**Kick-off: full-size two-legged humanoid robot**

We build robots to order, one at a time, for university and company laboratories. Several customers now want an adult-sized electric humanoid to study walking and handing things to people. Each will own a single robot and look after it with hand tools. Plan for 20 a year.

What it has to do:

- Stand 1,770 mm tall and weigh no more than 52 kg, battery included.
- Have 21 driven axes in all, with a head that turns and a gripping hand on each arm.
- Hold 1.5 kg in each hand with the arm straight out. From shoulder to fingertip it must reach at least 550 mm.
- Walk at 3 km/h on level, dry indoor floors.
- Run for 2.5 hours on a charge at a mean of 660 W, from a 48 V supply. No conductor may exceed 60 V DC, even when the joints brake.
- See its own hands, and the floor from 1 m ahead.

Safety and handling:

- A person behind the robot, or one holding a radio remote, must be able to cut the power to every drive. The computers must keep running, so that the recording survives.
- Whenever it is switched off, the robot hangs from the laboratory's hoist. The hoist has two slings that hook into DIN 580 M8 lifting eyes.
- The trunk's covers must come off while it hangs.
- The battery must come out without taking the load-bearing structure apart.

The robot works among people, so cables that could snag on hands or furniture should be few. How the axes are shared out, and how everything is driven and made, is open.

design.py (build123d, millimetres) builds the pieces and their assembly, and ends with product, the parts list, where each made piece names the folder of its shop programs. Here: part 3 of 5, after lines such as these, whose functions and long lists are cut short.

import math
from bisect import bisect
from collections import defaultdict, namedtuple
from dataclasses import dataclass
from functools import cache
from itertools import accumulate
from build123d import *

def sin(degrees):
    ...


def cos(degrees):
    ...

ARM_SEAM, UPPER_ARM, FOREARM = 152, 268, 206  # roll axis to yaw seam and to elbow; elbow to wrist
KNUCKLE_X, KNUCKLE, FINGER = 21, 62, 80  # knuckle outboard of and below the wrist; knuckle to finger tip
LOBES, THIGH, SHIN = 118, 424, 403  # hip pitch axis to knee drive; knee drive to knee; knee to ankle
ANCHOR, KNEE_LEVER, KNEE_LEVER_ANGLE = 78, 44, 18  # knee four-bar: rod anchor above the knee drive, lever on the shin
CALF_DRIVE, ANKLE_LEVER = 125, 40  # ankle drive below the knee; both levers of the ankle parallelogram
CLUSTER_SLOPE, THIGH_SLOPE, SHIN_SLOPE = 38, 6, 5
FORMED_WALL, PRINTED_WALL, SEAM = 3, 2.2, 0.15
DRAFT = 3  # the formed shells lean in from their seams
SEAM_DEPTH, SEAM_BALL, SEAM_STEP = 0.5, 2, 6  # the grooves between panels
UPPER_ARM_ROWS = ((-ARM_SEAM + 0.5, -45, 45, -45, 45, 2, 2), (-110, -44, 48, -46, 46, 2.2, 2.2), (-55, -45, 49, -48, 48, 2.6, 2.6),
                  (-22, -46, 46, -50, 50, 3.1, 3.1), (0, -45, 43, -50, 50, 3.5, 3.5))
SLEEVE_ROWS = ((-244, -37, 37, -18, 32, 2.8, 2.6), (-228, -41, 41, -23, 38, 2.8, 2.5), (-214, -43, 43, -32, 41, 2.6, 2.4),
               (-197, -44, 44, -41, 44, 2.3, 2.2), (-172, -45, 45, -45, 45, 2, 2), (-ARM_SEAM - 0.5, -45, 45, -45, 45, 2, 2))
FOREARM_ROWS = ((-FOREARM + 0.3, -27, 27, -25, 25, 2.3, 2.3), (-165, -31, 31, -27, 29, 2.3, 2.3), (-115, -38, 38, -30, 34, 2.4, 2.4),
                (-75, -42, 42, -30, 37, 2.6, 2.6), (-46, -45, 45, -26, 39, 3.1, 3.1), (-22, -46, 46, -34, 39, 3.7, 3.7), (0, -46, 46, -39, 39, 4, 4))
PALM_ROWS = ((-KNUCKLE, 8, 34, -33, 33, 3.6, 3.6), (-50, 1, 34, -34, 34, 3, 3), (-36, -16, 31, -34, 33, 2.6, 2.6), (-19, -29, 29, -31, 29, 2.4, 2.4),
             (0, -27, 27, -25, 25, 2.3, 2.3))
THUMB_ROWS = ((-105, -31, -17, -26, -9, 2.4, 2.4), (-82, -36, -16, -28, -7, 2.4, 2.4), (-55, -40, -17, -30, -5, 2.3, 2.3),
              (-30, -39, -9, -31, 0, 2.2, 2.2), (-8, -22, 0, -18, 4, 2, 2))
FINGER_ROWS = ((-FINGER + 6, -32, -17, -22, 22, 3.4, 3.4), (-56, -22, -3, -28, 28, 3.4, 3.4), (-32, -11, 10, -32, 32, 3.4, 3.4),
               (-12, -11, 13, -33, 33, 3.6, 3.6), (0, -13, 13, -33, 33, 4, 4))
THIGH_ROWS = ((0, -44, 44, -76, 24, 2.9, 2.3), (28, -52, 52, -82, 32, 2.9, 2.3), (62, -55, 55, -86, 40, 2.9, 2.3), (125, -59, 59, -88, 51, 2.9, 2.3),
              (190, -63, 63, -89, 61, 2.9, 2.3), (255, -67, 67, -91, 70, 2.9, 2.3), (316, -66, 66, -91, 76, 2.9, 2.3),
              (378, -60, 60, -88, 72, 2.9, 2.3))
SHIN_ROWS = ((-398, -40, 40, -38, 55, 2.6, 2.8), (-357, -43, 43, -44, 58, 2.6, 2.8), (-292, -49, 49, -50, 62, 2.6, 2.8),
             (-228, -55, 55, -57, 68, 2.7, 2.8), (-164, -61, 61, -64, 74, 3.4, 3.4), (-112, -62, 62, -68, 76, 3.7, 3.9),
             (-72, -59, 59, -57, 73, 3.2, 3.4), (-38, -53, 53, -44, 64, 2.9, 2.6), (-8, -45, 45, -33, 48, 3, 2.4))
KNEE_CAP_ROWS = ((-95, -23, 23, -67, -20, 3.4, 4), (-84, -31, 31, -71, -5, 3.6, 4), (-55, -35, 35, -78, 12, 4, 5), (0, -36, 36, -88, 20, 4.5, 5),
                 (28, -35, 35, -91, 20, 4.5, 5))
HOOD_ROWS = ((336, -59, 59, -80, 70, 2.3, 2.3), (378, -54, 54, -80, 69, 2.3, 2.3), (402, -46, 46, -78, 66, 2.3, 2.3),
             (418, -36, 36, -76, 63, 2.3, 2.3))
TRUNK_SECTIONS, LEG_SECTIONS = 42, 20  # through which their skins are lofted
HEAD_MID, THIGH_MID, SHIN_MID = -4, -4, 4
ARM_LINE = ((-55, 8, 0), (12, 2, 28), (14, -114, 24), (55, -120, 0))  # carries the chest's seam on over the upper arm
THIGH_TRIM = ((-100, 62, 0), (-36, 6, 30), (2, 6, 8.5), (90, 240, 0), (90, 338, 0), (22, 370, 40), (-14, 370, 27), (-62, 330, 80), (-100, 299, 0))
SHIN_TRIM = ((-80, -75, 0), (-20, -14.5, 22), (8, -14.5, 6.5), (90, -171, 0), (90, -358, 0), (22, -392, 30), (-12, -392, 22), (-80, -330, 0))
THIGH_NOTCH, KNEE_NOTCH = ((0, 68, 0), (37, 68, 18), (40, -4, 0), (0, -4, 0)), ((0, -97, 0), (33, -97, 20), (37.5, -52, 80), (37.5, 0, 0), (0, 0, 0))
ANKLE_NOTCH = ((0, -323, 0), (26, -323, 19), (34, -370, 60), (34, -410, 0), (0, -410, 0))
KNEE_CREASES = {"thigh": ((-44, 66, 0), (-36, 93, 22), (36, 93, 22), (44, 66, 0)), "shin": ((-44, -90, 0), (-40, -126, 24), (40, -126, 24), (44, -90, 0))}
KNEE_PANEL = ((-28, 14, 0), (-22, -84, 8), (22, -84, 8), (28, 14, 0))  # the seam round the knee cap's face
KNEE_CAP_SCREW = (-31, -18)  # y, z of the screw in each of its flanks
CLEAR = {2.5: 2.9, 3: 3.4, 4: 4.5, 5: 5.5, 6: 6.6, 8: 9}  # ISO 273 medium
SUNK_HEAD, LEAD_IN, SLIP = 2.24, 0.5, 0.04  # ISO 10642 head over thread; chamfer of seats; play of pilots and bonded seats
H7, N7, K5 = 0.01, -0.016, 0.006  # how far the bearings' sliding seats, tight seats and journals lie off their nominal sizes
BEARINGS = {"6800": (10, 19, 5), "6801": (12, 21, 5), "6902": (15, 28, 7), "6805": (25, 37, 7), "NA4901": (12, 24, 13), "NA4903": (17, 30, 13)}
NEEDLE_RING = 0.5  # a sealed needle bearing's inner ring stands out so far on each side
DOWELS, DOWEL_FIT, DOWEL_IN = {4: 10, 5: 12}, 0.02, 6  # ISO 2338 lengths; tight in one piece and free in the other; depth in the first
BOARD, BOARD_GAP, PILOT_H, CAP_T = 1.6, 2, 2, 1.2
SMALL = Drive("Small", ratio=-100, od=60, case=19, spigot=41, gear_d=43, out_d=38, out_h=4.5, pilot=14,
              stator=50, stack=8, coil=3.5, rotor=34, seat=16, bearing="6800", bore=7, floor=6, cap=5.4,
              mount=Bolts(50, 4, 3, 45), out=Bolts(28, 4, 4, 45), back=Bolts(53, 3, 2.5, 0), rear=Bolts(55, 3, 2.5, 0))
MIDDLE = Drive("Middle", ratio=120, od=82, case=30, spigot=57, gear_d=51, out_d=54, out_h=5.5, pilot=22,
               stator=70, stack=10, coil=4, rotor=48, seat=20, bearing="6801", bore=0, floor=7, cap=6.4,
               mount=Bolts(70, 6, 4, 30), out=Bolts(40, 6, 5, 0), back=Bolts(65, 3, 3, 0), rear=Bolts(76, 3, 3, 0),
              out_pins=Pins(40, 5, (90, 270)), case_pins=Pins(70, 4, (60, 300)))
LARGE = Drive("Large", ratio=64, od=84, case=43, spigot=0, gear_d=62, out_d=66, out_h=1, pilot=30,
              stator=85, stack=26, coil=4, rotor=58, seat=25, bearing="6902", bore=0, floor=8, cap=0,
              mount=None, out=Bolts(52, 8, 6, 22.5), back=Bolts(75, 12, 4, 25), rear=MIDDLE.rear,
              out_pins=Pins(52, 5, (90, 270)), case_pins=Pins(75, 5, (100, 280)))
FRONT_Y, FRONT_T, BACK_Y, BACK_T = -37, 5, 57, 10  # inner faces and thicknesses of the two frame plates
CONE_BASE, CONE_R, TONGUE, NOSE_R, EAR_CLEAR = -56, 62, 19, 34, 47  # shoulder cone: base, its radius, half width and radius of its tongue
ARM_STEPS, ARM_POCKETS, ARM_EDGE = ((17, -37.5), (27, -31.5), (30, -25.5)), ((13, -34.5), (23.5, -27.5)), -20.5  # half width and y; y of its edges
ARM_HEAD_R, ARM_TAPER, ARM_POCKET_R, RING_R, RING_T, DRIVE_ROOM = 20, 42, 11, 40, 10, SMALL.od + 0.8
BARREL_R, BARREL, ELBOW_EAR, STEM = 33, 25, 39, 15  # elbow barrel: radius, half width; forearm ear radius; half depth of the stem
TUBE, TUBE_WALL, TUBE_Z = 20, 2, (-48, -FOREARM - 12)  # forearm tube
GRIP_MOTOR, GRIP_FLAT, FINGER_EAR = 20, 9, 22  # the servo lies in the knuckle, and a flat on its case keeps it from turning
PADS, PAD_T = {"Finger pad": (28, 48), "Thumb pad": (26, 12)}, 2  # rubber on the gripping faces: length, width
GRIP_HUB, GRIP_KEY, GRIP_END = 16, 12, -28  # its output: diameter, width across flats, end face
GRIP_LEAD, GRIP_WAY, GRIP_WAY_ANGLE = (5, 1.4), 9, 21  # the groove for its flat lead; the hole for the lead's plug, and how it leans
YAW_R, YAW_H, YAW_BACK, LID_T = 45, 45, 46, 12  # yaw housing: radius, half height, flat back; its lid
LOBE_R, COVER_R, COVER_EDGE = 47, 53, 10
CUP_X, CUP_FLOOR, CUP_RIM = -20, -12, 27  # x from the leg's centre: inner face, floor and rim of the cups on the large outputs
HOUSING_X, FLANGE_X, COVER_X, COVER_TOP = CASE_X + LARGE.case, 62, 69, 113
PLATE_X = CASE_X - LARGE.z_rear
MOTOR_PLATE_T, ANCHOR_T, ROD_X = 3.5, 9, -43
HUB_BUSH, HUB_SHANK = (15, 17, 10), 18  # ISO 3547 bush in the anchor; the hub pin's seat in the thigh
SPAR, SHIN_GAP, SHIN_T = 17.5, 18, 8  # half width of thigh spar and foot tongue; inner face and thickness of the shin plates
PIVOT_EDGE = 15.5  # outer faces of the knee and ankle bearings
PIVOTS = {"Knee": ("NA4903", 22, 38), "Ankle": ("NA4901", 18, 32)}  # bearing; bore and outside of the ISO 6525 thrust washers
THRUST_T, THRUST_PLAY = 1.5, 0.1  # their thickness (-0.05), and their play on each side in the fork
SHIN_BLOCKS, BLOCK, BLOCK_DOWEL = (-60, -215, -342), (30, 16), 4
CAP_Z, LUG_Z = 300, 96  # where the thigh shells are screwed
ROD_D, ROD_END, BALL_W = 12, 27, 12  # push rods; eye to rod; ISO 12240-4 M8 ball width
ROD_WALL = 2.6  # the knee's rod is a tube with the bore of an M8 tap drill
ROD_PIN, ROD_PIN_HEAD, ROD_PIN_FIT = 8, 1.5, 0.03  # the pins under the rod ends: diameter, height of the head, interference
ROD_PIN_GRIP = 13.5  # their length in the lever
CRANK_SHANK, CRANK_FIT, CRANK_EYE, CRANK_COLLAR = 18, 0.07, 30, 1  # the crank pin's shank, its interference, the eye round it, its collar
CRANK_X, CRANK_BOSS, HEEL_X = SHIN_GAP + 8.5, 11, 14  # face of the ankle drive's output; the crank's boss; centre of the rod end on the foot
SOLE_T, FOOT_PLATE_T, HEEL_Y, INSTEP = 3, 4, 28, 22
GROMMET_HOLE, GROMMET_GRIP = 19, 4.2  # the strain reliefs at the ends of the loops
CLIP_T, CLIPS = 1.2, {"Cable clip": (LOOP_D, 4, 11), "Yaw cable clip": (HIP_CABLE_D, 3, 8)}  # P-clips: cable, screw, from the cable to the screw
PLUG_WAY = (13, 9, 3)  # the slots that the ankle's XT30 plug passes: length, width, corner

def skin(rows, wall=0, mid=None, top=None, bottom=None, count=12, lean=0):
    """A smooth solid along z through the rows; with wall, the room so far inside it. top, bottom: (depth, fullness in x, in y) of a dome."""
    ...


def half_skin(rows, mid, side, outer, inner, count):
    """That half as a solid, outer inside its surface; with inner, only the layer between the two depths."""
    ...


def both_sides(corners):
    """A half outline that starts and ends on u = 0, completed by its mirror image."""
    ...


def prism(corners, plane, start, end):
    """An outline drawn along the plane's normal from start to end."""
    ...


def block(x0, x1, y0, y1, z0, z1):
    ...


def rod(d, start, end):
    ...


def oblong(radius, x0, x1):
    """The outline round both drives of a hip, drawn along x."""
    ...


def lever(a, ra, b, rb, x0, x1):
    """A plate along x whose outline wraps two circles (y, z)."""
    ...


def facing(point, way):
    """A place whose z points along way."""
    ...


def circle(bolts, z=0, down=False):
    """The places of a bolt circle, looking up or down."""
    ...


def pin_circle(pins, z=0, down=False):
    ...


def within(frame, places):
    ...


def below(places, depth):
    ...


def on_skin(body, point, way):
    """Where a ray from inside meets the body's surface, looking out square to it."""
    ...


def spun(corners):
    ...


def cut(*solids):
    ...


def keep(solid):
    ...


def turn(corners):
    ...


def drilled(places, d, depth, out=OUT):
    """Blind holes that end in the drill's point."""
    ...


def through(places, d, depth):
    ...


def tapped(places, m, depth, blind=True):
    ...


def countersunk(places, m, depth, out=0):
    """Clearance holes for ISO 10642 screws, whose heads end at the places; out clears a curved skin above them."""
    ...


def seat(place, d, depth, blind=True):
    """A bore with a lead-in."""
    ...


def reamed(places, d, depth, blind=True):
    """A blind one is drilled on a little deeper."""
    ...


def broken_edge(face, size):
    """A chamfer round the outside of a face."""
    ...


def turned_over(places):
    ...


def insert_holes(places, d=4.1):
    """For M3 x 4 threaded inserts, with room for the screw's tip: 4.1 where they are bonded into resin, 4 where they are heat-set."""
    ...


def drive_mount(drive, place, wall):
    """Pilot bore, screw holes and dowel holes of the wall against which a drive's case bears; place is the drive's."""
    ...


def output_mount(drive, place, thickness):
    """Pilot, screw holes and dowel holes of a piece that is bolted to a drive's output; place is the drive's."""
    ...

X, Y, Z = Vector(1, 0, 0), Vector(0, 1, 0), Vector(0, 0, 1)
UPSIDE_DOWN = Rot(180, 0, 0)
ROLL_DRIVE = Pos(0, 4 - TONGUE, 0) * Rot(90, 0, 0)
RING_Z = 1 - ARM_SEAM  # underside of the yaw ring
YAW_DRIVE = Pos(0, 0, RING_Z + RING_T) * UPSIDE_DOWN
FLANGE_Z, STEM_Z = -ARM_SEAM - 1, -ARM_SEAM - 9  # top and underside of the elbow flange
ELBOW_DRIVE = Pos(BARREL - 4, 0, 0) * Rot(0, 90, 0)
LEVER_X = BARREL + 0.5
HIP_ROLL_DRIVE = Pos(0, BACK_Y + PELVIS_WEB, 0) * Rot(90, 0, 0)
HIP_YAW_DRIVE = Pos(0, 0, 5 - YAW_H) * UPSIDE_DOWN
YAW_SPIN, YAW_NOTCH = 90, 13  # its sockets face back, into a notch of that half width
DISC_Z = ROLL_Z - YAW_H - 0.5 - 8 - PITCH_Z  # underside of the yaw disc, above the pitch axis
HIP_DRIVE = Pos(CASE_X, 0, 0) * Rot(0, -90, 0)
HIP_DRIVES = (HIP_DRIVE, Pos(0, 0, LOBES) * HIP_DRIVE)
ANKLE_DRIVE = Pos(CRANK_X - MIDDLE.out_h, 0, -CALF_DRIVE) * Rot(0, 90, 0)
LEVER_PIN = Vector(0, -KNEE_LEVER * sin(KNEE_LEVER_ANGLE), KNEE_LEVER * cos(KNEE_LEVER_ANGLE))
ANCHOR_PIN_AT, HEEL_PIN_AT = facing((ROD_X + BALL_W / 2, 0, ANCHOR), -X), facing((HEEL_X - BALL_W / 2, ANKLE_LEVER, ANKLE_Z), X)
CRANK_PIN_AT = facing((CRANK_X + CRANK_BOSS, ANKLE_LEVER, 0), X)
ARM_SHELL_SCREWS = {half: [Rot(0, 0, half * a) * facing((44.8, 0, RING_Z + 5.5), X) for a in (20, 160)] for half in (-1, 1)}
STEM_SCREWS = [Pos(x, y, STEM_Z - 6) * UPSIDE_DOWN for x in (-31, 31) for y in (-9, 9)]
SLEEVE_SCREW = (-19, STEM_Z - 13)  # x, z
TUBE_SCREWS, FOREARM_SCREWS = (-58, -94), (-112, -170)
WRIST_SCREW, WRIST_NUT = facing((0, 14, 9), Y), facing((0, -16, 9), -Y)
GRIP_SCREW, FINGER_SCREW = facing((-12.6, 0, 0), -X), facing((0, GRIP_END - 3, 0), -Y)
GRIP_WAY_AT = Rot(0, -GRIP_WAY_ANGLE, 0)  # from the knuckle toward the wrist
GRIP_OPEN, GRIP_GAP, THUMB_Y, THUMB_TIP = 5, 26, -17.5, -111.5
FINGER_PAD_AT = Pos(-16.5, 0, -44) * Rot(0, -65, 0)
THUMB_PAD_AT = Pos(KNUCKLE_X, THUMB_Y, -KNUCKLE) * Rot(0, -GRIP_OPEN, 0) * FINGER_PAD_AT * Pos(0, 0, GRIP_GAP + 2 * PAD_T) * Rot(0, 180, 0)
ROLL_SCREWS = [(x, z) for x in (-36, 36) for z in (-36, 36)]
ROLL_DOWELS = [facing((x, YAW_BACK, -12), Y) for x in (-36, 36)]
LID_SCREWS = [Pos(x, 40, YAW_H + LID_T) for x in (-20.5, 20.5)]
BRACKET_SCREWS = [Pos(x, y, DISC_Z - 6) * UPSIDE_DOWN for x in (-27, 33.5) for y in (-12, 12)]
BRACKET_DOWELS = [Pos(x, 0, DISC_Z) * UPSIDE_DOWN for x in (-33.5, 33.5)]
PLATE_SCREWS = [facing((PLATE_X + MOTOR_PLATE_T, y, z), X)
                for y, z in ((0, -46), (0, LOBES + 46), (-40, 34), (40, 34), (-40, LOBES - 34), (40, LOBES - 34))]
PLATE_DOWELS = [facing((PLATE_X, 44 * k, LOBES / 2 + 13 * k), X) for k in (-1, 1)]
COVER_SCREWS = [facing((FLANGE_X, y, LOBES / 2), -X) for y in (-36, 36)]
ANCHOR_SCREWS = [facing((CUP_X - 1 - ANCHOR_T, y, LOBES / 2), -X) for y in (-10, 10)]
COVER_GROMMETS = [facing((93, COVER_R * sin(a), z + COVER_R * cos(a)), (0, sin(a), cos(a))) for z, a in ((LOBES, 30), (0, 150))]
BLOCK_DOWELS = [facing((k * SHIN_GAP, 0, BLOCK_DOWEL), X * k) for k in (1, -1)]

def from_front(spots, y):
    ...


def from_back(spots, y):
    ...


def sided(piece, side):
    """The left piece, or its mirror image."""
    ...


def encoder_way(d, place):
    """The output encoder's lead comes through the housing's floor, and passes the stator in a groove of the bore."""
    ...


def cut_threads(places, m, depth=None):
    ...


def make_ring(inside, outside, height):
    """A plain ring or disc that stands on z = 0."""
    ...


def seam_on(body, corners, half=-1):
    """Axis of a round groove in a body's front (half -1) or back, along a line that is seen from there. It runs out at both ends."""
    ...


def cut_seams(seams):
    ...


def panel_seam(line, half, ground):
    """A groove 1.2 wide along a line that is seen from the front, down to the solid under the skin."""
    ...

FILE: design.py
def make_arm_plate(square=False):
    """A channel and the ring that carries the yaw drive, in one piece. square: as it is before the ring is rounded."""
    face, top, y0, ring_y = -TONGUE - 0.5, RING_Z + RING_T, ARM_STEPS[0][1], ARM_STEPS[-1][1]
    with BuildPart() as plate:
        add(rod(2 * ARM_HEAD_R, (0, y0, 0), (0, face, 0)))
        for half, y in ARM_STEPS:
            add(prism(both_sides(((0, 0), (ARM_STEPS[0][0], 0), (half, -ARM_TAPER, 30 * (half > ARM_HEAD_R)), (half, RING_Z), (0, RING_Z))), Plane.XZ,
                      -ARM_EDGE, -y))
        for (half, y), start in zip(ARM_POCKETS, (ARM_HEAD_R + 4, ARM_TAPER - 6)):
            cut(prism(both_sides(((0, -start), (half, -start, ARM_POCKET_R), (half, top, ARM_POCKET_R), (0, top))), Plane.XZ, -ARM_EDGE, -y))
        if square:
            add(block(-RING_R, RING_R, ring_y, RING_R, RING_Z, top))
        else:
            add(rod(2 * RING_R, (0, 0, RING_Z), (0, 0, top)) & block(-50, 50, ring_y, 50, RING_Z, top))
            cut(rod(DRIVE_ROOM, (0, 0, top), (0, 0, top + ARM_POCKET_R + 1)))  # the drive stands in the pockets' corners
            seat(YAW_DRIVE * Pos(0, 0, RING_T), SMALL.spigot + SLIP, RING_T, blind=False)
            countersunk(within(YAW_DRIVE, circle(SMALL.mount, RING_T)), SMALL.mount.m, RING_T)
            tapped(below(ARM_SHELL_SCREWS[1] + ARM_SHELL_SCREWS[-1], 44.8 - RING_R), 3, 8)
        output_mount(SMALL, ROLL_DRIVE, face - y0)
    return plate.part


def upper_arm_skin(wall=0):
    return skin(UPPER_ARM_ROWS, wall, 0, (40, 2, 4.6), count=9)


def make_upper_arm_shell(half):
    """The half on the arm plate's side (half -1), or the one over the drive's cap. The right arm has them the other way round."""
    with BuildPart() as shell:
        add(upper_arm_skin())
        cut(upper_arm_skin(PRINTED_WALL) - block(-60, 60, -24, 24, -160, RING_Z + RING_T))
        cut(rod(2 * RING_R + 0.1, (0, 0, -160), (0, 0, RING_Z + RING_T + 1)))
        keep(block(-60, 60, *sorted((half * SEAM, half * 60)), RING_Z - 0.4, 60))
        slot = ((0, -8), (60, -6), (60, 60), (-60, 60), (-60, -76), (-30, -76))  # the tongue's sweep
        cut(prism(slot, Plane.XZ, -TONGUE - 1, TONGUE + 1))
        panel_seam(ARM_LINE, half, upper_arm_skin(SEAM_DEPTH))
        countersunk(ARM_SHELL_SCREWS[half], 3, 5, out=0.5)
    return shell.part


def make_elbow_flange():
    top, pilot = YAW_DRIVE.position.Z - SMALL.out_h, (SMALL.pilot - SLIP) / 2
    with BuildPart() as flange:
        turn(((3.5, top + PILOT_H, 0.3), (pilot, top + PILOT_H, 0.3), (pilot, top), (19, top, 0.4), (19, FLANGE_Z), (RING_R, FLANGE_Z, 0.4),
              (RING_R, STEM_Z, 0.4), (3.5, STEM_Z, 1)))
        countersunk(circle(SMALL.out, STEM_Z, down=True), 4, top - STEM_Z)
        tapped(below(STEM_SCREWS, 6), 4, FLANGE_Z - STEM_Z, blind=False)
    return flange.part


def barrel_seam(half):
    """The line down the middle of the elbow barrel's front or back."""
    drum = rod(2 * BARREL_R, (-BARREL, 0, -UPPER_ARM), (BARREL, 0, -UPPER_ARM))
    return seam_on(drum, ((0, -UPPER_ARM - 27), (0, -UPPER_ARM + 22)), half)


def make_elbow_barrel():
    """The grey centre piece of the elbow, on a stem from the elbow flange."""
    axis = Pos(0, 0, -UPPER_ARM)
    with BuildPart() as barrel:
        add([axis * rod(2 * BARREL_R, (-BARREL, 0, 0), (BARREL, 0, 0)), block(-BARREL, BARREL, -STEM, STEM, -UPPER_ARM, STEM_Z),
             block(-37, 37, -STEM, STEM, STEM_Z - 6, STEM_Z)])
        fillet(barrel.edges().filter_by(Axis.X).filter_by_position(Axis.Z, -UPPER_ARM + 20, -UPPER_ARM + 40), 8)
        cut(axis * rod(SMALL.od + 0.4, (-BARREL, 0, 0), ELBOW_DRIVE.position))
        cut(prism(((0, -UPPER_ARM + 36), (10, -UPPER_ARM + 36, 6), (10, STEM_Z - 20, 6), (-10, STEM_Z - 20, 6), (-10, -UPPER_ARM + 36, 6)), Plane.YZ,
                  -BARREL, 15))
        cut(block(-BARREL, -5, -5.5, 5.5, -UPPER_ARM + 25, -UPPER_ARM + 42))  # cable way
        cut_seams([barrel_seam(-1), barrel_seam(1)])
        drive_mount(SMALL, axis * ELBOW_DRIVE, 4)
        countersunk(STEM_SCREWS, 4, 6)
        through([Pos(0, 0, STEM_Z)], 10, 21)
        tapped(from_front([SLEEVE_SCREW], -STEM) + from_back([SLEEVE_SCREW], STEM), 3, 8)
    return barrel.part


def make_elbow_sleeve(half, side):
    x, z = SLEEVE_SCREW
    outer = skin(SLEEVE_ROWS, 0, 0, count=10)
    with BuildPart() as sleeve:
        add(outer)
        cut(skin(SLEEVE_ROWS, PRINTED_WALL, 0, count=10) - block(-60, 60, -60, 60, STEM_Z, -140) - rod(11, (x, -50, z), (x, 50, z)))
        cut(rod(2 * RING_R + 0.3, (0, 0, STEM_Z - 0.5), (0, 0, -140)), block(-BARREL, BARREL, -STEM, STEM, -200, -140))
        keep(block(-60, 60, *sorted((half * SEAM, half * 60)), SLEEVE_ROWS[0][0] + 0.2, SLEEVE_ROWS[-1][0] - 0.1))
        cut(rod(2 * ELBOW_EAR + 2.4, (-60, 0, -UPPER_ARM), (60, 0, -UPPER_ARM)))
        if half < 0:  # room for the bent forearm
            cut(prism(((-10, -229), (-50, -205), (-50, -250), (-10, -250)), Plane.YZ, -60, 60))
        cut(rod(6.4, (x, half * 30, z), (x, half * 60, z)), rod(CLEAR[3], (x, 0, z), (x, half * 33, z)))
    return sided(sleeve, side)


def make_forearm_lever():
    with BuildPart() as piece:
        add(lever((0, 0), 20, (0, TUBE_SCREWS[1]), 10, LEVER_X, LEVER_X + 6))
        add(lever((0, TUBE_SCREWS[0]), 9, (0, TUBE_SCREWS[1]), 9, TUBE / 2, LEVER_X))
        output_mount(SMALL, ELBOW_DRIVE, 6)
        tapped([facing((TUBE / 2, 0, z), -X) for z in TUBE_SCREWS], 5, 12)
    return piece.part


def make_forearm_tube():
    with BuildPart() as tube:
        with BuildSketch(Plane.XY.offset(TUBE_Z[0])):
            Rectangle(TUBE, TUBE)
            Rectangle(TUBE - 2 * TUBE_WALL, TUBE - 2 * TUBE_WALL, mode=Mode.SUBTRACT)
        extrude(amount=TUBE_Z[1] - TUBE_Z[0])
        through([facing((TUBE / 2, 0, z), X) for z in TUBE_SCREWS], CLEAR[5], TUBE_WALL)
        through([facing((-TUBE / 2, 0, z), -X) for z in TUBE_SCREWS], 9, TUBE_WALL)  # the screws' heads pass this wall
        through([facing((TUBE / 2, 0, z), X) for z in FOREARM_SCREWS], CLEAR[3], TUBE)
        through([facing((0, TUBE / 2, WRIST_SCREW.position.Z - FOREARM), Y)], CLEAR[3], TUBE)
    return tube.part


def make_forearm_shell(half, side):
    """The outer (half +1) or inner half, with the ear that forks round the elbow barrel."""
    outer, room = (skin(FOREARM_ROWS, wall, 0, (ELBOW_EAR, 4, 2)) for wall in (0, PRINTED_WALL))
    with BuildPart() as shell:
        add(outer)
        cut(room - [rod(11, (half * TUBE / 2, 0, z), (half * 60, 0, z)) for z in FOREARM_SCREWS])
        keep(block(*sorted((half * SEAM, half * 60)), -60, 60, FOREARM_ROWS[0][0] + 0.1, 60))
        notch = ((-60, 60), (-60, -39), (-19, -37, 8), (0, -20), (28, -24, 6), (60, -14), (60, 60))
        cut(prism(notch, Plane.YZ, -BARREL - 1, BARREL + 1))
        for z in FOREARM_SCREWS:
            if half > 0:
                insert_holes([facing((TUBE / 2, 0, z), -X)])
            else:
                cut(rod(6.4, (-TUBE / 2 - 5, 0, z), (-60, 0, z)), rod(CLEAR[3], (0, 0, z), (-20, 0, z)))
    return sided(shell, side)


def pad_outline(piece, grow=0):
    with BuildSketch() as pad:
        RectangleRounded(*(size + 2 * grow for size in PADS[piece]), 4 + grow)
    return pad.sketch


def make_pad(piece):
    with BuildPart() as pad:
        extrude(pad_outline(piece), amount=PAD_T)
    return pad.part


def pad_land(piece, place):
    """The flat that a pad is glued to."""
    extrude(place * pad_outline(piece, 0.3), amount=-4)
    extrude(place * pad_outline(piece, 4), amount=8, mode=Mode.SUBTRACT)


def lead_groove(start):
    """The servo's lead is threaded up to the wrist first, and lies in this groove while the servo slides in."""
    width, depth = GRIP_LEAD
    return GRIP_WAY_AT * block(-width / 2, width / 2, start, 40, 0, GRIP_MOTOR / 2 + depth)


def make_palm(side):
    """Palm and fixed thumb; z = 0 at the wrist."""
    knuckle = Pos(KNUCKLE_X, 0, -KNUCKLE)
    with BuildPart() as palm:
        add(skin(PALM_ROWS, count=10))
        add(skin(THUMB_ROWS, bottom=(8, 2, 2), count=9))
        cut(*(knuckle * prism(((-26, -30), (30, -30), (30, 14.5), (-9, 14.5, 12), (-26, 2)), Plane.XZ, k * (FINGER_EAR - 0.4), k * 50)
              for k in (1, -1)))
        add(knuckle * rod(26.4, (0, 0.5 - FINGER_EAR, 0), (0, FINGER_EAR - 0.5, 0)))
        add(block(-14, 14, WRIST_NUT.position.Y, WRIST_SCREW.position.Y, -1, 16))
        cut(block(-TUBE / 2 - 0.1, TUBE / 2 + 0.1, -TUBE / 2 - 0.1, TUBE / 2 + 0.1, TUBE_Z[1] + FOREARM, 17),
            knuckle * (rod(GRIP_MOTOR + 0.3, (0, -40, 0), (0, 40, 0)) & block(-GRIP_FLAT - 0.05, 20, -40, 40, -20, 20)))
        cut(knuckle * GRIP_WAY_AT * rod(GRIP_WAY, (0, 0, 0), (0, 0, KNUCKLE - 4)), knuckle * lead_groove(-40))
        pad_land("Thumb pad", THUMB_PAD_AT)
        cut(block(-50, 0, -40, 0, THUMB_TIP - 5, THUMB_TIP))  # blunts the edge beyond the pad
        countersunk([WRIST_SCREW], 3, 26)
        cut(WRIST_NUT * rod(4, (0, 0, 1), (0, 0, -4.2)))
        countersunk([knuckle * GRIP_SCREW], 3, 4, out=5)
    return sided(palm, side)


def make_finger_block():
    """Four fingers as one; the knuckle is the y axis. One ear is keyed and screwed to the servo's output, the other runs on its case."""
    with BuildPart() as finger:
        add(skin(FINGER_ROWS, bottom=(6, 2, 3), count=10))
        add(rod(26.6, (0, -31, 0), (0, 31, 0)))
        cut(rod(28, (0, -FINGER_EAR, 0), (0, FINGER_EAR, 0)),
            prism(((-30, -13), (-3, -13), (0, -5), (30, -22), (30, 20), (-30, 20)), Plane.XZ, -FINGER_EAR, FINGER_EAR))
        cut(rod(GRIP_MOTOR + 0.5, (0, 0, 0), (0, 40, 0)), rod(GRIP_HUB + 0.3, (0, 0, 0), (0, GRIP_END, 0))
            & block(-GRIP_KEY / 2 - 0.1, GRIP_KEY / 2 + 0.1, -40, 0, -20, 20))
        cut(lead_groove(0))
        pad_land("Finger pad", FINGER_PAD_AT)
        countersunk([FINGER_SCREW], 3, 3, out=2)
    return finger.part


def make_grip_motor_case():
    with BuildPart() as case:
        add(rod(GRIP_MOTOR, (0, 1 - FINGER_EAR, 0), (0, 31, 0)))
        cut(rod(GRIP_HUB + 0.1, (0, -30, 0), (0, -14, 0)), block(-20, -GRIP_FLAT, -30, FINGER_EAR, -20, 20))
        cut_threads([facing((-GRIP_FLAT, 0, 0), -X)], 3)
    return case.part


def make_grip_motor_shaft():
    with BuildPart() as shaft:
        add(rod(GRIP_HUB, (0, -14.05, 0), (0, GRIP_END, 0)))
        cut(*(block(*sorted((k * GRIP_KEY / 2, k * 20)), -40, 0.5 - FINGER_EAR, -20, 20) for k in (1, -1)))
        cut_threads(below([FINGER_SCREW], 3), 3)
    return shaft.part


# ---------------------------------------------------------------- hips
def make_roll_plate():
    face = BACK_Y - 0.5
    with BuildPart() as plate:
        with BuildSketch(Plane.XZ.offset(-face)):
            RectangleRounded(2 * YAW_R, 2 * YAW_H, 8)
        extrude(amount=face - YAW_BACK)
        cut(prism(((-YAW_NOTCH, YAW_H), (-YAW_NOTCH, 28, 6), (YAW_NOTCH, 28, 6), (YAW_NOTCH, YAW_H)), Plane.XZ, -face, -YAW_BACK))
        output_mount(MIDDLE, HIP_ROLL_DRIVE, face - YAW_BACK)
        reamed(turned_over(ROLL_DOWELS), 5 + DOWEL_FIT, face - YAW_BACK, blind=False)
        countersunk(from_back(ROLL_SCREWS, face), 6, face - YAW_BACK)
    return plate.part


def yaw_outline(grow, z0, z1):
    r = YAW_R + grow
    add([rod(2 * r, (0, 0, z0), (0, 0, z1)) & block(-60, 60, -60, 0, z0, z1), block(-r, r, 0, YAW_BACK, z0, z1)])


def make_yaw_housing():
    with BuildPart() as housing:
        yaw_outline(0, -YAW_H, YAW_H)
        yaw_outline(1, 2, 24)  # the band round it
        cut(rod(MIDDLE.od + 0.6, HIP_YAW_DRIVE.position, (0, 0, YAW_H)))
        cut(block(-YAW_NOTCH, YAW_NOTCH, 0, YAW_BACK, 24, YAW_H))  # for the drive's plugs
        drive_mount(MIDDLE, HIP_YAW_DRIVE * Rot(0, 0, YAW_SPIN), 5)
        reamed(ROLL_DOWELS, 5 - DOWEL_FIT, DOWEL_IN)
        tapped(from_back(ROLL_SCREWS, YAW_BACK), 6, 12)
        tapped(below(LID_SCREWS, LID_T), 3, 6)
        broken_edge(housing.faces().sort_by(Axis.Z)[0], 1.5)
    return housing.part


def yaw_clip(side):
    """The place of the P-clip on the lid's back"""
    return Location(Plane((0, YAW_BACK, YAW_H + 5.5), x_dir=X * side, z_dir=Y))


def make_yaw_lid(side):
    hood = (34, YAW_H + 9)
    with BuildPart() as lid:
        yaw_outline(0, YAW_H, YAW_H + LID_T)
        chamfer(lid.edges().group_by(Axis.Z)[-1], 3)
        add(rod(22, (hood[0], 6, hood[1]), (hood[0], YAW_BACK, hood[1])) & block(0, 60, 0, 60, YAW_H, 90))
        cut(rod(74, (0, 0, YAW_H), (0, 0, YAW_H + LID_T - 2.5)))
        countersunk(LID_SCREWS, 3, LID_T)
        insert_holes([yaw_clip(1) * Pos(-CLIPS["Yaw cable clip"][2], 0, 0)])
    return sided(lid, side)


def make_yaw_disc():
    top, pilot = DISC_Z + 8, (MIDDLE.pilot - SLIP) / 2
    with BuildPart() as disc:
        turn(((6, top + PILOT_H), (pilot, top + PILOT_H, 0.3), (pilot, top), (41, top, 0.4), (41, DISC_Z, 1), (6, DISC_Z)))
        countersunk(circle(MIDDLE.out, DISC_Z, down=True), 5, 8)
        reamed(pin_circle(MIDDLE.out_pins, DISC_Z, down=True), MIDDLE.out_pins.d + DOWEL_FIT, 8, blind=False)
        tapped(below(BRACKET_SCREWS, 6), 5, 8, blind=False)
        reamed(BRACKET_DOWELS, 5 - DOWEL_FIT, 8, blind=False)
    return disc.part


def output_cup(centre):
    """The drum that encloses a large reducer and is bolted to its output."""
    cut(centre * rod(LARGE.od + 2, (CUP_FLOOR, 0, 0), (CUP_RIM, 0, 0)))
    output_mount(LARGE, centre * HIP_DRIVE, CUP_FLOOR - CUP_X)


def make_hip_bracket():
    with BuildPart() as bracket:
        add(rod(2 * LOBE_R, (CUP_X, 0, 0), (CUP_RIM, 0, 0)))
        add(prism(both_sides(((0, 0), (LOBE_R * cos(35), LOBE_R * sin(35)), (19, DISC_Z), (0, DISC_Z))), Plane.YZ, CUP_X, CUP_RIM))
        add(block(-40, 40, -19, 19, DISC_Z - 6, DISC_Z))
        output_cup(Pos())
        countersunk(BRACKET_SCREWS, 5, 6)
        reamed(turned_over(BRACKET_DOWELS), 5 + DOWEL_FIT, 6, blind=False)
        drilled([facing((x, k * 27, 44), Y * k) for x in (-7, 14) for k in (1, -1)], 8, 4, out=9)  # the eyes in its shoulders
    return bracket.part


def two_lobes(radius, waist, blend, x0, x1):
    """Both drums of a hip and the bridge between them, drawn along x."""
    with BuildSketch() as lobes:
        with Locations((0, 0), (0, LOBES)):
            Circle(radius)
        with Locations((0, LOBES / 2)):
            Rectangle(2 * waist, LOBES)
        fillet([v for v in lobes.vertices() if abs(abs(v.X) - waist) < 0.01], blend)
    return Solid.extrude(Plane.YZ.offset(x0) * lobes.face(), (x1 - x0, 0, 0))


def make_hip_housing():
    """Two lobes: the knee motor at the origin, the hip pitch motor above it."""
    d = LARGE
    with BuildPart() as housing:
        add([two_lobes(LOBE_R, 20, 12, HOUSING_X, FLANGE_X), oblong(COVER_R - 1, FLANGE_X, COVER_X), oblong(COVER_R - 3.1, COVER_X, PLATE_X)])
        for drive in HIP_DRIVES:
            add(drive * spun(((0, -d.case - 1), (d.nose / 2 - SLIP / 2, -d.case - 1), (d.nose / 2 - SLIP / 2, 1.5 - d.case), (0, 1.5 - d.case))))
            cut(drive * rod(d.stator - 1.2, (0, 0, d.z_floor), (0, 0, d.z_rear)), drive * rod(d.race - 3, (0, 0, 0), (0, 0, d.z_rear)))
            seat(drive * Pos(0, 0, d.z_rear) * UPSIDE_DOWN, d.stator, d.z_stack - d.z_rear)
            seat(drive * Pos(0, 0, d.z_floor) * UPSIDE_DOWN, d.race_seat, d.width)
            encoder_way(d, drive)
            tapped(within(drive, circle(d.back, -d.case)), d.back.m, d.floor, blind=False)
            reamed(within(drive, pin_circle(d.case_pins, -d.case)), d.case_pins.d + DOWEL_FIT, d.floor, blind=False)
        countersunk(COVER_SCREWS, 4, PLATE_X - FLANGE_X)
        tapped(below(PLATE_SCREWS, MOTOR_PLATE_T), 3, 8)
        tapped([facing((HOUSING_X, p.position.Y, p.position.Z), -X) for p in ANCHOR_SCREWS], 8, 20)
        reamed(PLATE_DOWELS, 4 - DOWEL_FIT, DOWEL_IN)
    return housing.part


def make_motor_plate():
    """Closes both large motors and carries their rear bearings and boards."""
    d, top = LARGE, PLATE_X + LARGE.width + 1
    with BuildPart() as plate:
        add(oblong(COVER_R - 3.3, PLATE_X, PLATE_X + MOTOR_PLATE_T))
        add([p * rod(11, (0, 0, FLANGE_X - PLATE_X), (0, 0, FLANGE_X - top)) for p in COVER_SCREWS])
        for drive in HIP_DRIVES:
            add([drive * rod(d.race + 8, (0, 0, d.z_rear), (0, 0, d.z_shield)),
                 *(p * rod(7, (0, 0, 0), (0, 0, d.z_board - d.z_rear)) for p in within(drive, circle(d.rear, d.z_board, down=True)))])
            cut(drive * rod(d.race - 3, (0, 0, d.z_rear), (0, 0, d.z_board)))
            seat(drive * Pos(0, 0, d.z_rear), d.race_seat, d.z_rear - d.z_lip)
            tapped(within(drive, circle(d.rear, d.z_board, down=True)), 3, d.z_rear - d.z_board, blind=False)
            through([drive * p * Pos(0, 0, d.z_rear) for p in d.leads], d.wire + 0.4, MOTOR_PLATE_T)  # motor leads
            through([drive * d.sense * Pos(0, 0, d.z_rear)], 3, MOTOR_PLATE_T)
        countersunk(PLATE_SCREWS, 3, MOTOR_PLATE_T)
        reamed(turned_over(PLATE_DOWELS), 4 + DOWEL_FIT, MOTOR_PLATE_T, blind=False)
        through(below(COVER_SCREWS, PLATE_X - FLANGE_X), CLEAR[4], d.width + 1)
    return plate.part


def make_hip_cover():
    foot = PLATE_X + LARGE.width + 1
    with BuildPart() as cover:
        add(oblong(COVER_R, COVER_X, COVER_TOP))
        fillet(cover.edges().group_by(Axis.X)[-1], COVER_EDGE)
        cut(oblong(COVER_R - 3, COVER_X, COVER_TOP - 7), oblong(COVER_R - 10, COVER_X, COVER_TOP - 3),
            oblong(COVER_R - 11.9, COVER_TOP - 1, COVER_TOP))
        posts = below(COVER_SCREWS, foot - FLANGE_X)
        for k, post in zip((-1, 1), posts):  # ribs from the wall
            y, z = post.position.Y, LOBES / 2
            for wall, x0, x1 in ((COVER_R - 3, foot, COVER_TOP - 7), (COVER_R - 10, COVER_TOP - 7, COVER_TOP - 3)):
                half = ((k * (wall + 1), 12, 0), (k * wall, 12, 0), (k * wall, 5.5, 5.5), (y - k * 5.5, 5.5, 5))
                add(prism([(u, z - v, r) for u, v, r in half] + [(u, z + v, r) for u, v, r in half[::-1]], Plane.YZ, x0, x1))
        tapped(posts, 4, 12)
        through(COVER_GROMMETS, GROMMET_HOLE, 4.5)
    return cover.part


def make_cover_panel():
    with BuildPart() as panel:
        with BuildSketch():
            SlotCenterToCenter(LOBES, 2 * (COVER_R - 12.2))
        extrude(amount=3)
    return panel.part


def rod_pin_seat(place, thickness):
    """For a pin that is pressed in from the far side of a lever; place is where the ball lies against the lever."""
    cut(place * rod(12, (0, 0, -ROD_PIN_GRIP), (0, 0, -thickness)))
    reamed([place], ROD_PIN - ROD_PIN_FIT, ROD_PIN_GRIP, blind=False)


def make_rod_pin():
    """Hardened. Its plain shank takes the rod's bending; the screw in its end only keeps the ball on."""
    r, foot, tip = ROD_PIN / 2, -ROD_PIN_GRIP, BALL_W - 0.2
    with BuildPart() as pin:
        turn(((0, foot - ROD_PIN_HEAD), (r + 1.5, foot - ROD_PIN_HEAD, 0.3), (r + 1.5, foot), (r, foot), (r, tip, 0.3), (0, tip)))
        tapped([Pos(0, 0, tip)], 5, 8)
    return pin.part


def make_crank_pin():
    """Hardened. The thick shank is pressed in up to its collar; at 75 N m it bears with 100 MPa, which the fit's own pressure outweighs."""
    r, shank, tip, step = ROD_PIN / 2, CRANK_SHANK / 2, BALL_W - 0.2, -CRANK_COLLAR / 2
    with BuildPart() as pin:
        turn(((0, -CRANK_BOSS), (shank, -CRANK_BOSS, LEAD_IN), (shank, -CRANK_COLLAR), (shank + 1.5, -CRANK_COLLAR), (shank + 1.5, step), (r + 1.5, step),
              (r + 1.5, 0), (r, 0, -0.4), (r, tip, 0.3), (0, tip)))
        tapped([Pos(0, 0, tip)], 5, 8)
    return pin.part


def make_rod_anchor():
    """The teardrop on the hip's inner face: it steadies the knee drive's hub and holds the upper end of the knee rod."""
    x1, (_, seat_d, length) = CUP_X - 1, HUB_BUSH
    x0, pin = x1 - ANCHOR_T, ROD_X + BALL_W / 2
    with BuildPart() as anchor:
        add([lever((0, 0), 32, (0, ANCHOR), 18, x0, x1), rod(17, (pin, 0, ANCHOR), (x0, 0, ANCHOR)), rod(36, (x1 - length, 0, 0), (x0, 0, 0))])
        add(prism(((0, LOBES / 2 - 10.5), (19.5, LOBES / 2 - 10.5, 4), (19.5, LOBES / 2 + 10.5, 4), (-19.5, LOBES / 2 + 10.5, 4),
                   (-19.5, LOBES / 2 - 10.5, 4)), Plane.YZ, x1, HOUSING_X))
        seat(facing((x1 - length, 0, 0), -X), seat_d, length, blind=False)
        countersunk(ANCHOR_SCREWS, 8, HOUSING_X - x0)
        rod_pin_seat(ANCHOR_PIN_AT, x1 - pin)
    return anchor.part


def pivot_bores(joint):
    """In the fork's cheek at +x, and in the one at -x, which the pin's shoulder passes."""
    name, washer, _ = PIVOTS[joint]
    return BEARINGS[name][0], washer - 1


def pin_diameters(joint):
    """Ground to slide into bearings and cheeks, so that the joint comes apart without a press."""
    return [d - 0.01 for d in pivot_bores(joint)]


HUB_JOURNAL = HUB_BUSH[0] - 0.03


def make_hub_pin():
    shank, journal, tip = (HUB_SHANK + 0.04) / 2, HUB_JOURNAL / 2, HUB_BUSH[2] + 1
    with BuildPart() as pin:
        turn(((0, -9.5), (shank, -9.5, LEAD_IN), (shank, 0), (11, 0), (11, 0.8), (journal, 0.8), (journal, tip, 0.5), (0, tip)))
    return pin.part

# ---------------------------------------------------------------- thighs and shins
def pivot_seat(joint, z):
    """One bore for two needle bearings, and on each side a recess for the thrust washer that takes the side loads and keeps the rings in."""
    (name, _, washer), floor = PIVOTS[joint], SHIN_GAP - THRUST_T - THRUST_PLAY
    od = BEARINGS[name][1]
    cut(rod(od - 4, (-30, 0, z), (30, 0, z)), *(rod(washer + 0.4, (k * floor, 0, z), (k * SPAR, 0, z)) for k in (1, -1)))
    seat(facing((floor, 0, z), X), od + N7, floor + PIVOT_EDGE)


def make_thigh_spar(side):
    """Cranked back above the knee, where the rod passes in front of it."""
    with BuildPart() as spar:
        add([rod(42, (-SPAR, 0, 0), (SPAR, 0, 0)), rod(2 * LOBE_R, (CUP_X, 0, THIGH), (CUP_RIM, 0, THIGH))])
        add(prism(((0, 0), (20.5, -3), (26, 30, 60), (26, THIGH - 52, 20), (41.5, THIGH - 22), (-41.5, THIGH - 22), (-26, THIGH - 52, 20),
                   (-26, 280, 200), (3, 34, 16), (-16, 13)), Plane.YZ, -SPAR, SPAR))
        for z0, z1 in ((106, 195), (200, 290), (310, 372)):  # pockets on both sides of a web
            front = lambda z: 4 - min(26, 29 * (z - 34) / 246 - 3)
            for k in (1, -1):
                cut(prism(((12, z0), (22, z0, 6), (22, z1, 6), (front(z1), z1, 6), (front(z0), z0, 6)), Plane.YZ, k * 1.5, k * SPAR))
        output_cup(Pos(0, 0, THIGH))
        seat(facing((CUP_X, 0, THIGH), -X), HUB_SHANK, CUP_FLOOR - CUP_X + PILOT_H, blind=False)
        pivot_seat("Knee", 0)
        tapped(from_back([(x, z) for x in (-9, 9) for z in (CAP_Z, LUG_Z)], 26), 4, 10)
    return sided(spar, side)


LEG_SKINS = {"thigh": (THIGH_ROWS, THIGH_MID, THIGH_TRIM, (LUG_Z, CAP_Z)), "shin": (SHIN_ROWS, SHIN_MID, SHIN_TRIM, (SHIN_BLOCKS[0], SHIN_BLOCKS[2]))}
NOTCHES = {"thigh": (THIGH_NOTCH,), "shin": (KNEE_NOTCH, ANKLE_NOTCH)}


def leg_skin(link, half, outer=0, inner=None):
    return half_skin(*LEG_SKINS[link][:2], half, outer, inner, LEG_SECTIONS)


@cache
def leg_screws(link, half, level):
    _, mid, _, levels = LEG_SKINS[link]
    return [on_skin(leg_skin(link, half), (0, mid + 9 * half, levels[level]), X * k) * Pos(0, 0, -0.3) for k in (1, -1)]


@cache
def thigh_grommet():
    return on_skin(leg_skin("thigh", 1), (0, 0, CAP_Z + 18), Y)


@cache
def knee_crease(link):
    return seam_on(leg_skin(link, -1), KNEE_CREASES[link])


def make_leg_shell(link, half):
    """Front (half -1) or back shell of a thigh or shin; both legs share them."""
    _, mid, trim, _ = LEG_SKINS[link]
    with BuildPart() as shell:
        add(leg_skin(link, half, 0, FORMED_WALL))
        keep(prism(trim, Plane.YZ, -99, 99) & block(-99, 99, *sorted((mid + half * SEAM, half * 120)), -SHIN, THIGH))
        if half < 0:
            cut(*(prism(both_sides(notch), Plane.XZ, -9, 120) for notch in NOTCHES[link]))
            cut_seams([knee_crease(link)])
        countersunk(leg_screws(link, half, 0) + leg_screws(link, half, 1), 3, FORMED_WALL + 0.5, out=0.6)
        if (link, half) == ("thigh", 1):
            through([thigh_grommet()], GROMMET_HOLE, FORMED_WALL + 3)
    return shell.part


def shell_lugs(link, level, x0):
    """The lugs on each side that take the shells' screws."""
    _, mid, _, levels = LEG_SKINS[link]
    z, reach = levels[level], leg_screws(link, 1, level)[0].position.X - 6
    for k in (1, -1):
        add(block(*sorted((k * x0, k * reach)), mid - 8, mid + 8, z - 6, z + 6))
        add([leg_skin(link, half, FORMED_WALL + 0.05) & block(*sorted((k * x0, k * 99)), *sorted((mid + 2 * half, mid + 16 * half)), z - 6, z + 6)
             for half in (-1, 1)])
    insert_holes(below(leg_screws(link, -1, level) + leg_screws(link, 1, level), FORMED_WALL))


def spar_clamp(z):
    countersunk(from_back([(x, z) for x in (-9, 9)], 32), 4, 6)


def plug_slot(x, y, z0, z1):
    with BuildSketch() as slot:
        RectangleRounded(*PLUG_WAY)
    return Solid.extrude(Pos(x, y, z0) * slot.face(), (0, 0, z1 - z0))


def make_thigh_lugs():
    """Carries the lower end of the thigh's shells, and lines the knee's notch with a dark wall and two cheeks."""
    with BuildPart() as lugs:
        add(block(-28, 28, THIGH_MID - 14, 32, LUG_Z - 6, LUG_Z + 6))
        add(prism(both_sides(((0, 44), (28, 44), (30, 34), (47, 34), (51, LUG_Z), (0, LUG_Z))), Plane.XZ, -3.6, -1.2))
        add([leg_skin("thigh", -1, FORMED_WALL + 0.8) & block(*sorted((k * 39.6, k * 41.6)), -99, -8, 34, LUG_Z - 12) for k in (1, -1)])
        add([block(*sorted((k * 39.6, k * 41.6)), -9, 2, 34, LUG_Z - 12) for k in (1, -1)])
        cut(Rot(THIGH_SLOPE + SHIN_SLOPE, 0, 0) * rod(20, LEVER_PIN - X * 50, LEVER_PIN + X * 50))  # way for the rod's screw
        shell_lugs("thigh", 0, 27)
        cut(block(-SPAR - 0.2, SPAR + 0.2, -40, 26, 0, LUG_Z + 7), *(plug_slot(x, THIGH_MID, 0, 200) for x in (-32.5, 32.5)))
        spar_clamp(LUG_Z)
    return lugs.part


def make_thigh_cap(side):
    """The black top of the thigh, with a raised front rim, a slot for the rod and a hood behind the knee drive."""
    edge = THIGH_TRIM[-5:]
    deck = prism((*((y, z - 3, r) for y, z, r in edge), *((y, z - 6, r) for y, z, r in edge[::-1])), Plane.YZ, -99, 99)
    inside = lambda wall: skin(THIGH_ROWS[-4:], FORMED_WALL + wall, THIGH_MID, lean=sin(DRAFT))
    with BuildPart() as cap:
        add(prism(((-100, 294), (-100, 317), (-70, 332), (-36, 353), (-36, 346), (-62, 325)), Plane.YZ, -99, 99) - inside(3))
        add(deck)
        keep(inside(0.7))
        hood = skin(HOOD_ROWS, 0, THIGH_MID, count=7) - skin(HOOD_ROWS, PRINTED_WALL, THIGH_MID, count=7)
        add(hood & prism(((90, 333.5), (24, 364), (24, THIGH), (90, THIGH)), Plane.YZ, -99, 99))
        add(block(-SPAR - 5, SPAR + 5, -31, 32, CAP_Z - 6, 372) - prism((*((y, z - 4.5, r) for y, z, r in edge), (-100, 400), (90, 400)), Plane.YZ,
                                                                        -99, 99))
        shell_lugs("thigh", 1, SPAR + 4)
        cut(block(-SPAR - 0.2, SPAR + 0.2, -26.2, 26, 280, 400), rod(2 * LOBE_R + 22, (-99, 0, THIGH), (99, 0, THIGH)))
        cut(prism(((-30, -27), (-42, -27, 7.4), (-42, -81, 7.4), (-18.2, -81, 7.4), (-18.2, -27, 7.4)), Plane.XY, 280, 400))
        cut(prism(((-36, -35), (-50, -35, 8), (-50, -64, 8), (-36, -64)), Plane.XY, 280, 400))  # lets the rod move aside, onto its pin
        spar_clamp(CAP_Z)
    return sided(cap, side)


def make_shin_plate(side):
    """The plate at +x carries the ankle drive; the drive passes through the other. Both legs have the same pair."""
    x0, x1 = sorted((side * SHIN_GAP, side * (SHIN_GAP + SHIN_T)))
    outer, pin = side * (SHIN_GAP + SHIN_T), (LEVER_PIN.Y, LEVER_PIN.Z)
    face = lambda y, z: facing((outer, y, z), X * side)
    with BuildPart() as plate:
        add(prism(((0, 0), (21, 0), (20, -72, 30), (47, -CALF_DRIVE + 20, 40), (47, -CALF_DRIVE - 20, 40), (18, -185, 40), (18, -SHIN), (-18, -SHIN),
                   (-18, -195, 60), (-47, -CALF_DRIVE - 20, 40), (-47, -60, 40), (-26, pin[1] - 2)), Plane.YZ, x0, x1))
        add([lever((0, 0), 21, pin, 13, x0, x1), rod(36, (x0, 0, -SHIN), (x1, 0, -SHIN))])
        with BuildSketch(Plane.YZ.offset(x0)):
            with Locations((0, -279)):
                SlotOverall(92, 18, rotation=90)
            with Locations((0, -187)):
                SlotOverall(24, 16, rotation=90)
        extrude(amount=SHIN_T, mode=Mode.SUBTRACT)
        broken_edge(plate.faces().sort_by(Axis.X)[0 if side > 0 else -1], 0.8)  # leads the fork over the thrust washers
        for joint, z in (("Knee", 0), ("Ankle", -SHIN)):
            seat(face(0, z), pivot_bores(joint)[side < 0], SHIN_T, blind=False)
        tapped([face(*KNEE_CAP_SCREW)], 3, SHIN_T, blind=False)
        countersunk([face(y, z) for z in SHIN_BLOCKS for y in block_screws(z)], 5, SHIN_T)
        reamed([face(block_y(z), z + BLOCK_DOWEL) for z in SHIN_BLOCKS], 4 + DOWEL_FIT, SHIN_T, blind=False)
        if side > 0:
            cut(rod(MIDDLE.od + 0.4, (x0, 0, -CALF_DRIVE), ANKLE_DRIVE.position))
            drive_mount(MIDDLE, ANKLE_DRIVE, x1 - ANKLE_DRIVE.position.X)
            countersunk([face(*pin)], 8, SHIN_T)
        else:
            cut(rod(MIDDLE.od + 0.4, (x0, 0, -CALF_DRIVE), (x1, 0, -CALF_DRIVE)))
            tapped([face(*pin)], 8, SHIN_T, blind=False)
    return plate.part


def block_y(z):
    """The top block stands forward, out of the thigh's way."""
    return -20 if z == SHIN_BLOCKS[0] else 0


def block_screws(z):
    return [block_y(z) - 8, block_y(z) + 8]


def make_shin_block(knee):
    """Spaces the shin plates. The knee cap's screw passes through the top one from behind; the ankle cover's goes into the front of the bottom one."""
    with BuildPart() as piece:
        Box(2 * SHIN_GAP, *BLOCK)
        tapped([facing((k * SHIN_GAP, y, 0), X * k) for k in (1, -1) for y in block_screws(0)], 5, 10)
        reamed(BLOCK_DOWELS, 4 - DOWEL_FIT, DOWEL_IN)
        if knee:
            through(from_back([(0, 0)], BLOCK[0] / 2), CLEAR[3], BLOCK[0])
        else:
            tapped(from_front([(0, 0)], -BLOCK[0] / 2), 4, 12)
    return piece.part


def make_pivot_pin(joint):
    """Its screw draws the shoulder and the inner rings against one cheek. The other cheek is free on it, so the fork is never pinched."""
    (r, big), half, shoulder = (d / 2 for d in pin_diameters(joint)), SHIN_GAP + SHIN_T, -PIVOT_EDGE - NEEDLE_RING
    end, tip, hollow = -half - 2.5, half - 0.6, math.floor(r * 1.2) / 2
    with BuildPart() as pin:
        turn(((hollow, end, 0.4), (big, end, 0.6), (big, shoulder, 0.4), (r, shoulder), (r, tip, 1.5), (0, tip), (0, 4), (hollow, 4)))
        tapped([Pos(0, 0, tip)], 6, 13)
    return pin.part


def make_bearing_spacer(joint, outer):
    """Stands between the outer rings, or between the inner ones, which the pin's screw clamps. The outer one keeps the inner one in the pin's way."""
    d, od, width = BEARINGS[PIVOTS[joint][0]]
    length = 2 * (PIVOT_EDGE - width)
    return make_ring(d + 5.6, od + N7 - SLIP, length) if outer else make_ring(d + 0.2, d + 5, length - 2 * NEEDLE_RING)


def make_pivot_washer(joint):
    """Between the inner rings and the cheek at +x; the thrust washer round it keeps it in the pin's way."""
    small, big = pivot_bores(joint)
    return make_ring(small + 0.1, big, SHIN_GAP - PIVOT_EDGE - NEEDLE_RING)


def make_push_rod(length, hollow=False):
    with BuildPart() as bar:
        with BuildSketch():
            Circle(ROD_D / 2)
            if hollow:
                Circle(ROD_D / 2 - ROD_WALL, mode=Mode.SUBTRACT)
        extrude(amount=-length)
        tapped([Pos(0, 0, 0), Pos(0, 0, -length) * UPSIDE_DOWN], 8, 20)
    return bar.part


def make_ankle_crank():
    grip = CRANK_BOSS - CRANK_COLLAR
    with BuildPart() as crank:
        add([lever((0, 0), 27, (ANKLE_LEVER, 0), CRANK_EYE / 2, CRANK_X, CRANK_X + 6),
             rod(CRANK_EYE, (CRANK_X, ANKLE_LEVER, 0), (CRANK_X + grip, ANKLE_LEVER, 0))])
        output_mount(MIDDLE, CRANK_DRIVE, 6)
        seat(CRANK_PIN_AT * Pos(0, 0, -CRANK_COLLAR), CRANK_SHANK - CRANK_FIT, grip, blind=False)
    return crank.part


CRANK_DRIVE = Pos(0, 0, CALF_DRIVE) * ANKLE_DRIVE


def knee_cap_skin(depth=0):
    return skin(KNEE_CAP_ROWS, depth, top=(20, 4, 3), count=9)


@cache
def knee_cap_screws():
    return [facing((on_skin(knee_cap_skin(), (0, *KNEE_CAP_SCREW), X * k).position - X * 0.3 * k), X * k) for k in (1, -1)]


def make_knee_cap():
    """Covers the knee lever; its lugs carry the top of the shin's shells."""
    z, y = SHIN_BLOCKS[0], block_y(SHIN_BLOCKS[0]) - BLOCK[0] / 2
    room = skin(tuple((z, x0 + 2.4, x1 - 2.4, front + 2.4, back - 2.4, *n) for z, x0, x1, front, back, *n in KNEE_CAP_ROWS[1:]), top=(17.6, 4, 3),
                count=8)
    with BuildPart() as cap:
        add(knee_cap_skin())
        bosses = [rod(10, (k * (SHIN_GAP + SHIN_T + 0.2), *KNEE_CAP_SCREW), (k * 40, *KNEE_CAP_SCREW)) for k in (1, -1)]
        cut(room - [block(-40, 40, -99, -40, z - 6, z + 6), *bosses])
        panel_seam(KNEE_PANEL, -1, knee_cap_skin(SEAM_DEPTH))
        cut(prism(((-62, 60), (-58, 28, 10), (-24, 2, 20), (-23, -24), (-56, -99), (60, -99), (60, 60)), Plane.YZ, -50, 50))
        add(block(-32, 32, -50, -6, z - 6, z + 6))
        shell_lugs("shin", 0, SHIN_GAP + SHIN_T + 0.2)
        cut(block(-SHIN_GAP - SHIN_T - 0.2, SHIN_GAP + SHIN_T + 0.2, -48, 40, z - 12, z + 12) - block(-SHIN_GAP + 0.3, SHIN_GAP - 0.3, -60, y, z - 20,
                z + 20))
        cut(plug_slot(-34.5, SHIN_MID, -99, 0))
        countersunk(knee_cap_screws(), 3, 10, out=0.6)
        insert_holes(from_back([(0, z)], y))
    return cap.part


def make_ankle_cover():
    """The black front of the ankle; its lugs carry the bottom of the shin's shells."""
    z, y = SHIN_BLOCKS[2], -BLOCK[0] / 2
    with BuildPart() as cover:
        add(leg_skin("shin", -1, 0.5, FORMED_WALL))
        keep(prism(((-60, -320), (-60, -384), (-20, -397), (0, -397), (0, -320)), Plane.YZ, -99, 99))
        keep(prism(both_sides([(x and x - 0.6, z - 0.6, r) for x, z, r in ANKLE_NOTCH]), Plane.XZ, 0, 99))
        cut(prism(((-INSTEP - 1, -410), (-INSTEP - 1, -376, 9), (INSTEP + 1, -376, 9), (INSTEP + 1, -410)), Plane.XZ, 0, 99))
        add(leg_skin("shin", -1, FORMED_WALL + 0.3) & block(-99, 99, -99, -8, z - 6, z + 6))
        add(leg_skin("shin", -1, 2) & block(-18, 18, -99, -20, z - 5, z + 5))
        shell_lugs("shin", 1, SHIN_GAP + SHIN_T + 0.2)
        cut(block(-SHIN_GAP - SHIN_T - 0.2, SHIN_GAP + SHIN_T + 0.2, -18.2, 40, z - 12, z + 12) - block(-SHIN_GAP + 0.3, SHIN_GAP - 0.3, -60, y,
                z - 20, z + 20))
        cut(rod(CLEAR[4], (0, 0, z), (0, -99, z)), rod(7.6, (0, y - 10, z), (0, -99, z)))
    return cover.part


# ---------------------------------------------------------------- feet
FOOT_TOP = SOLE_T + FOOT_PLATE_T
FOOT_PLAN = ((0, -160), (27, -160, 10), (39, -133, 40), (44, -94, 80), (35, 26, 200), (27, 78, 14), (0, 78))  # half of the foot plate
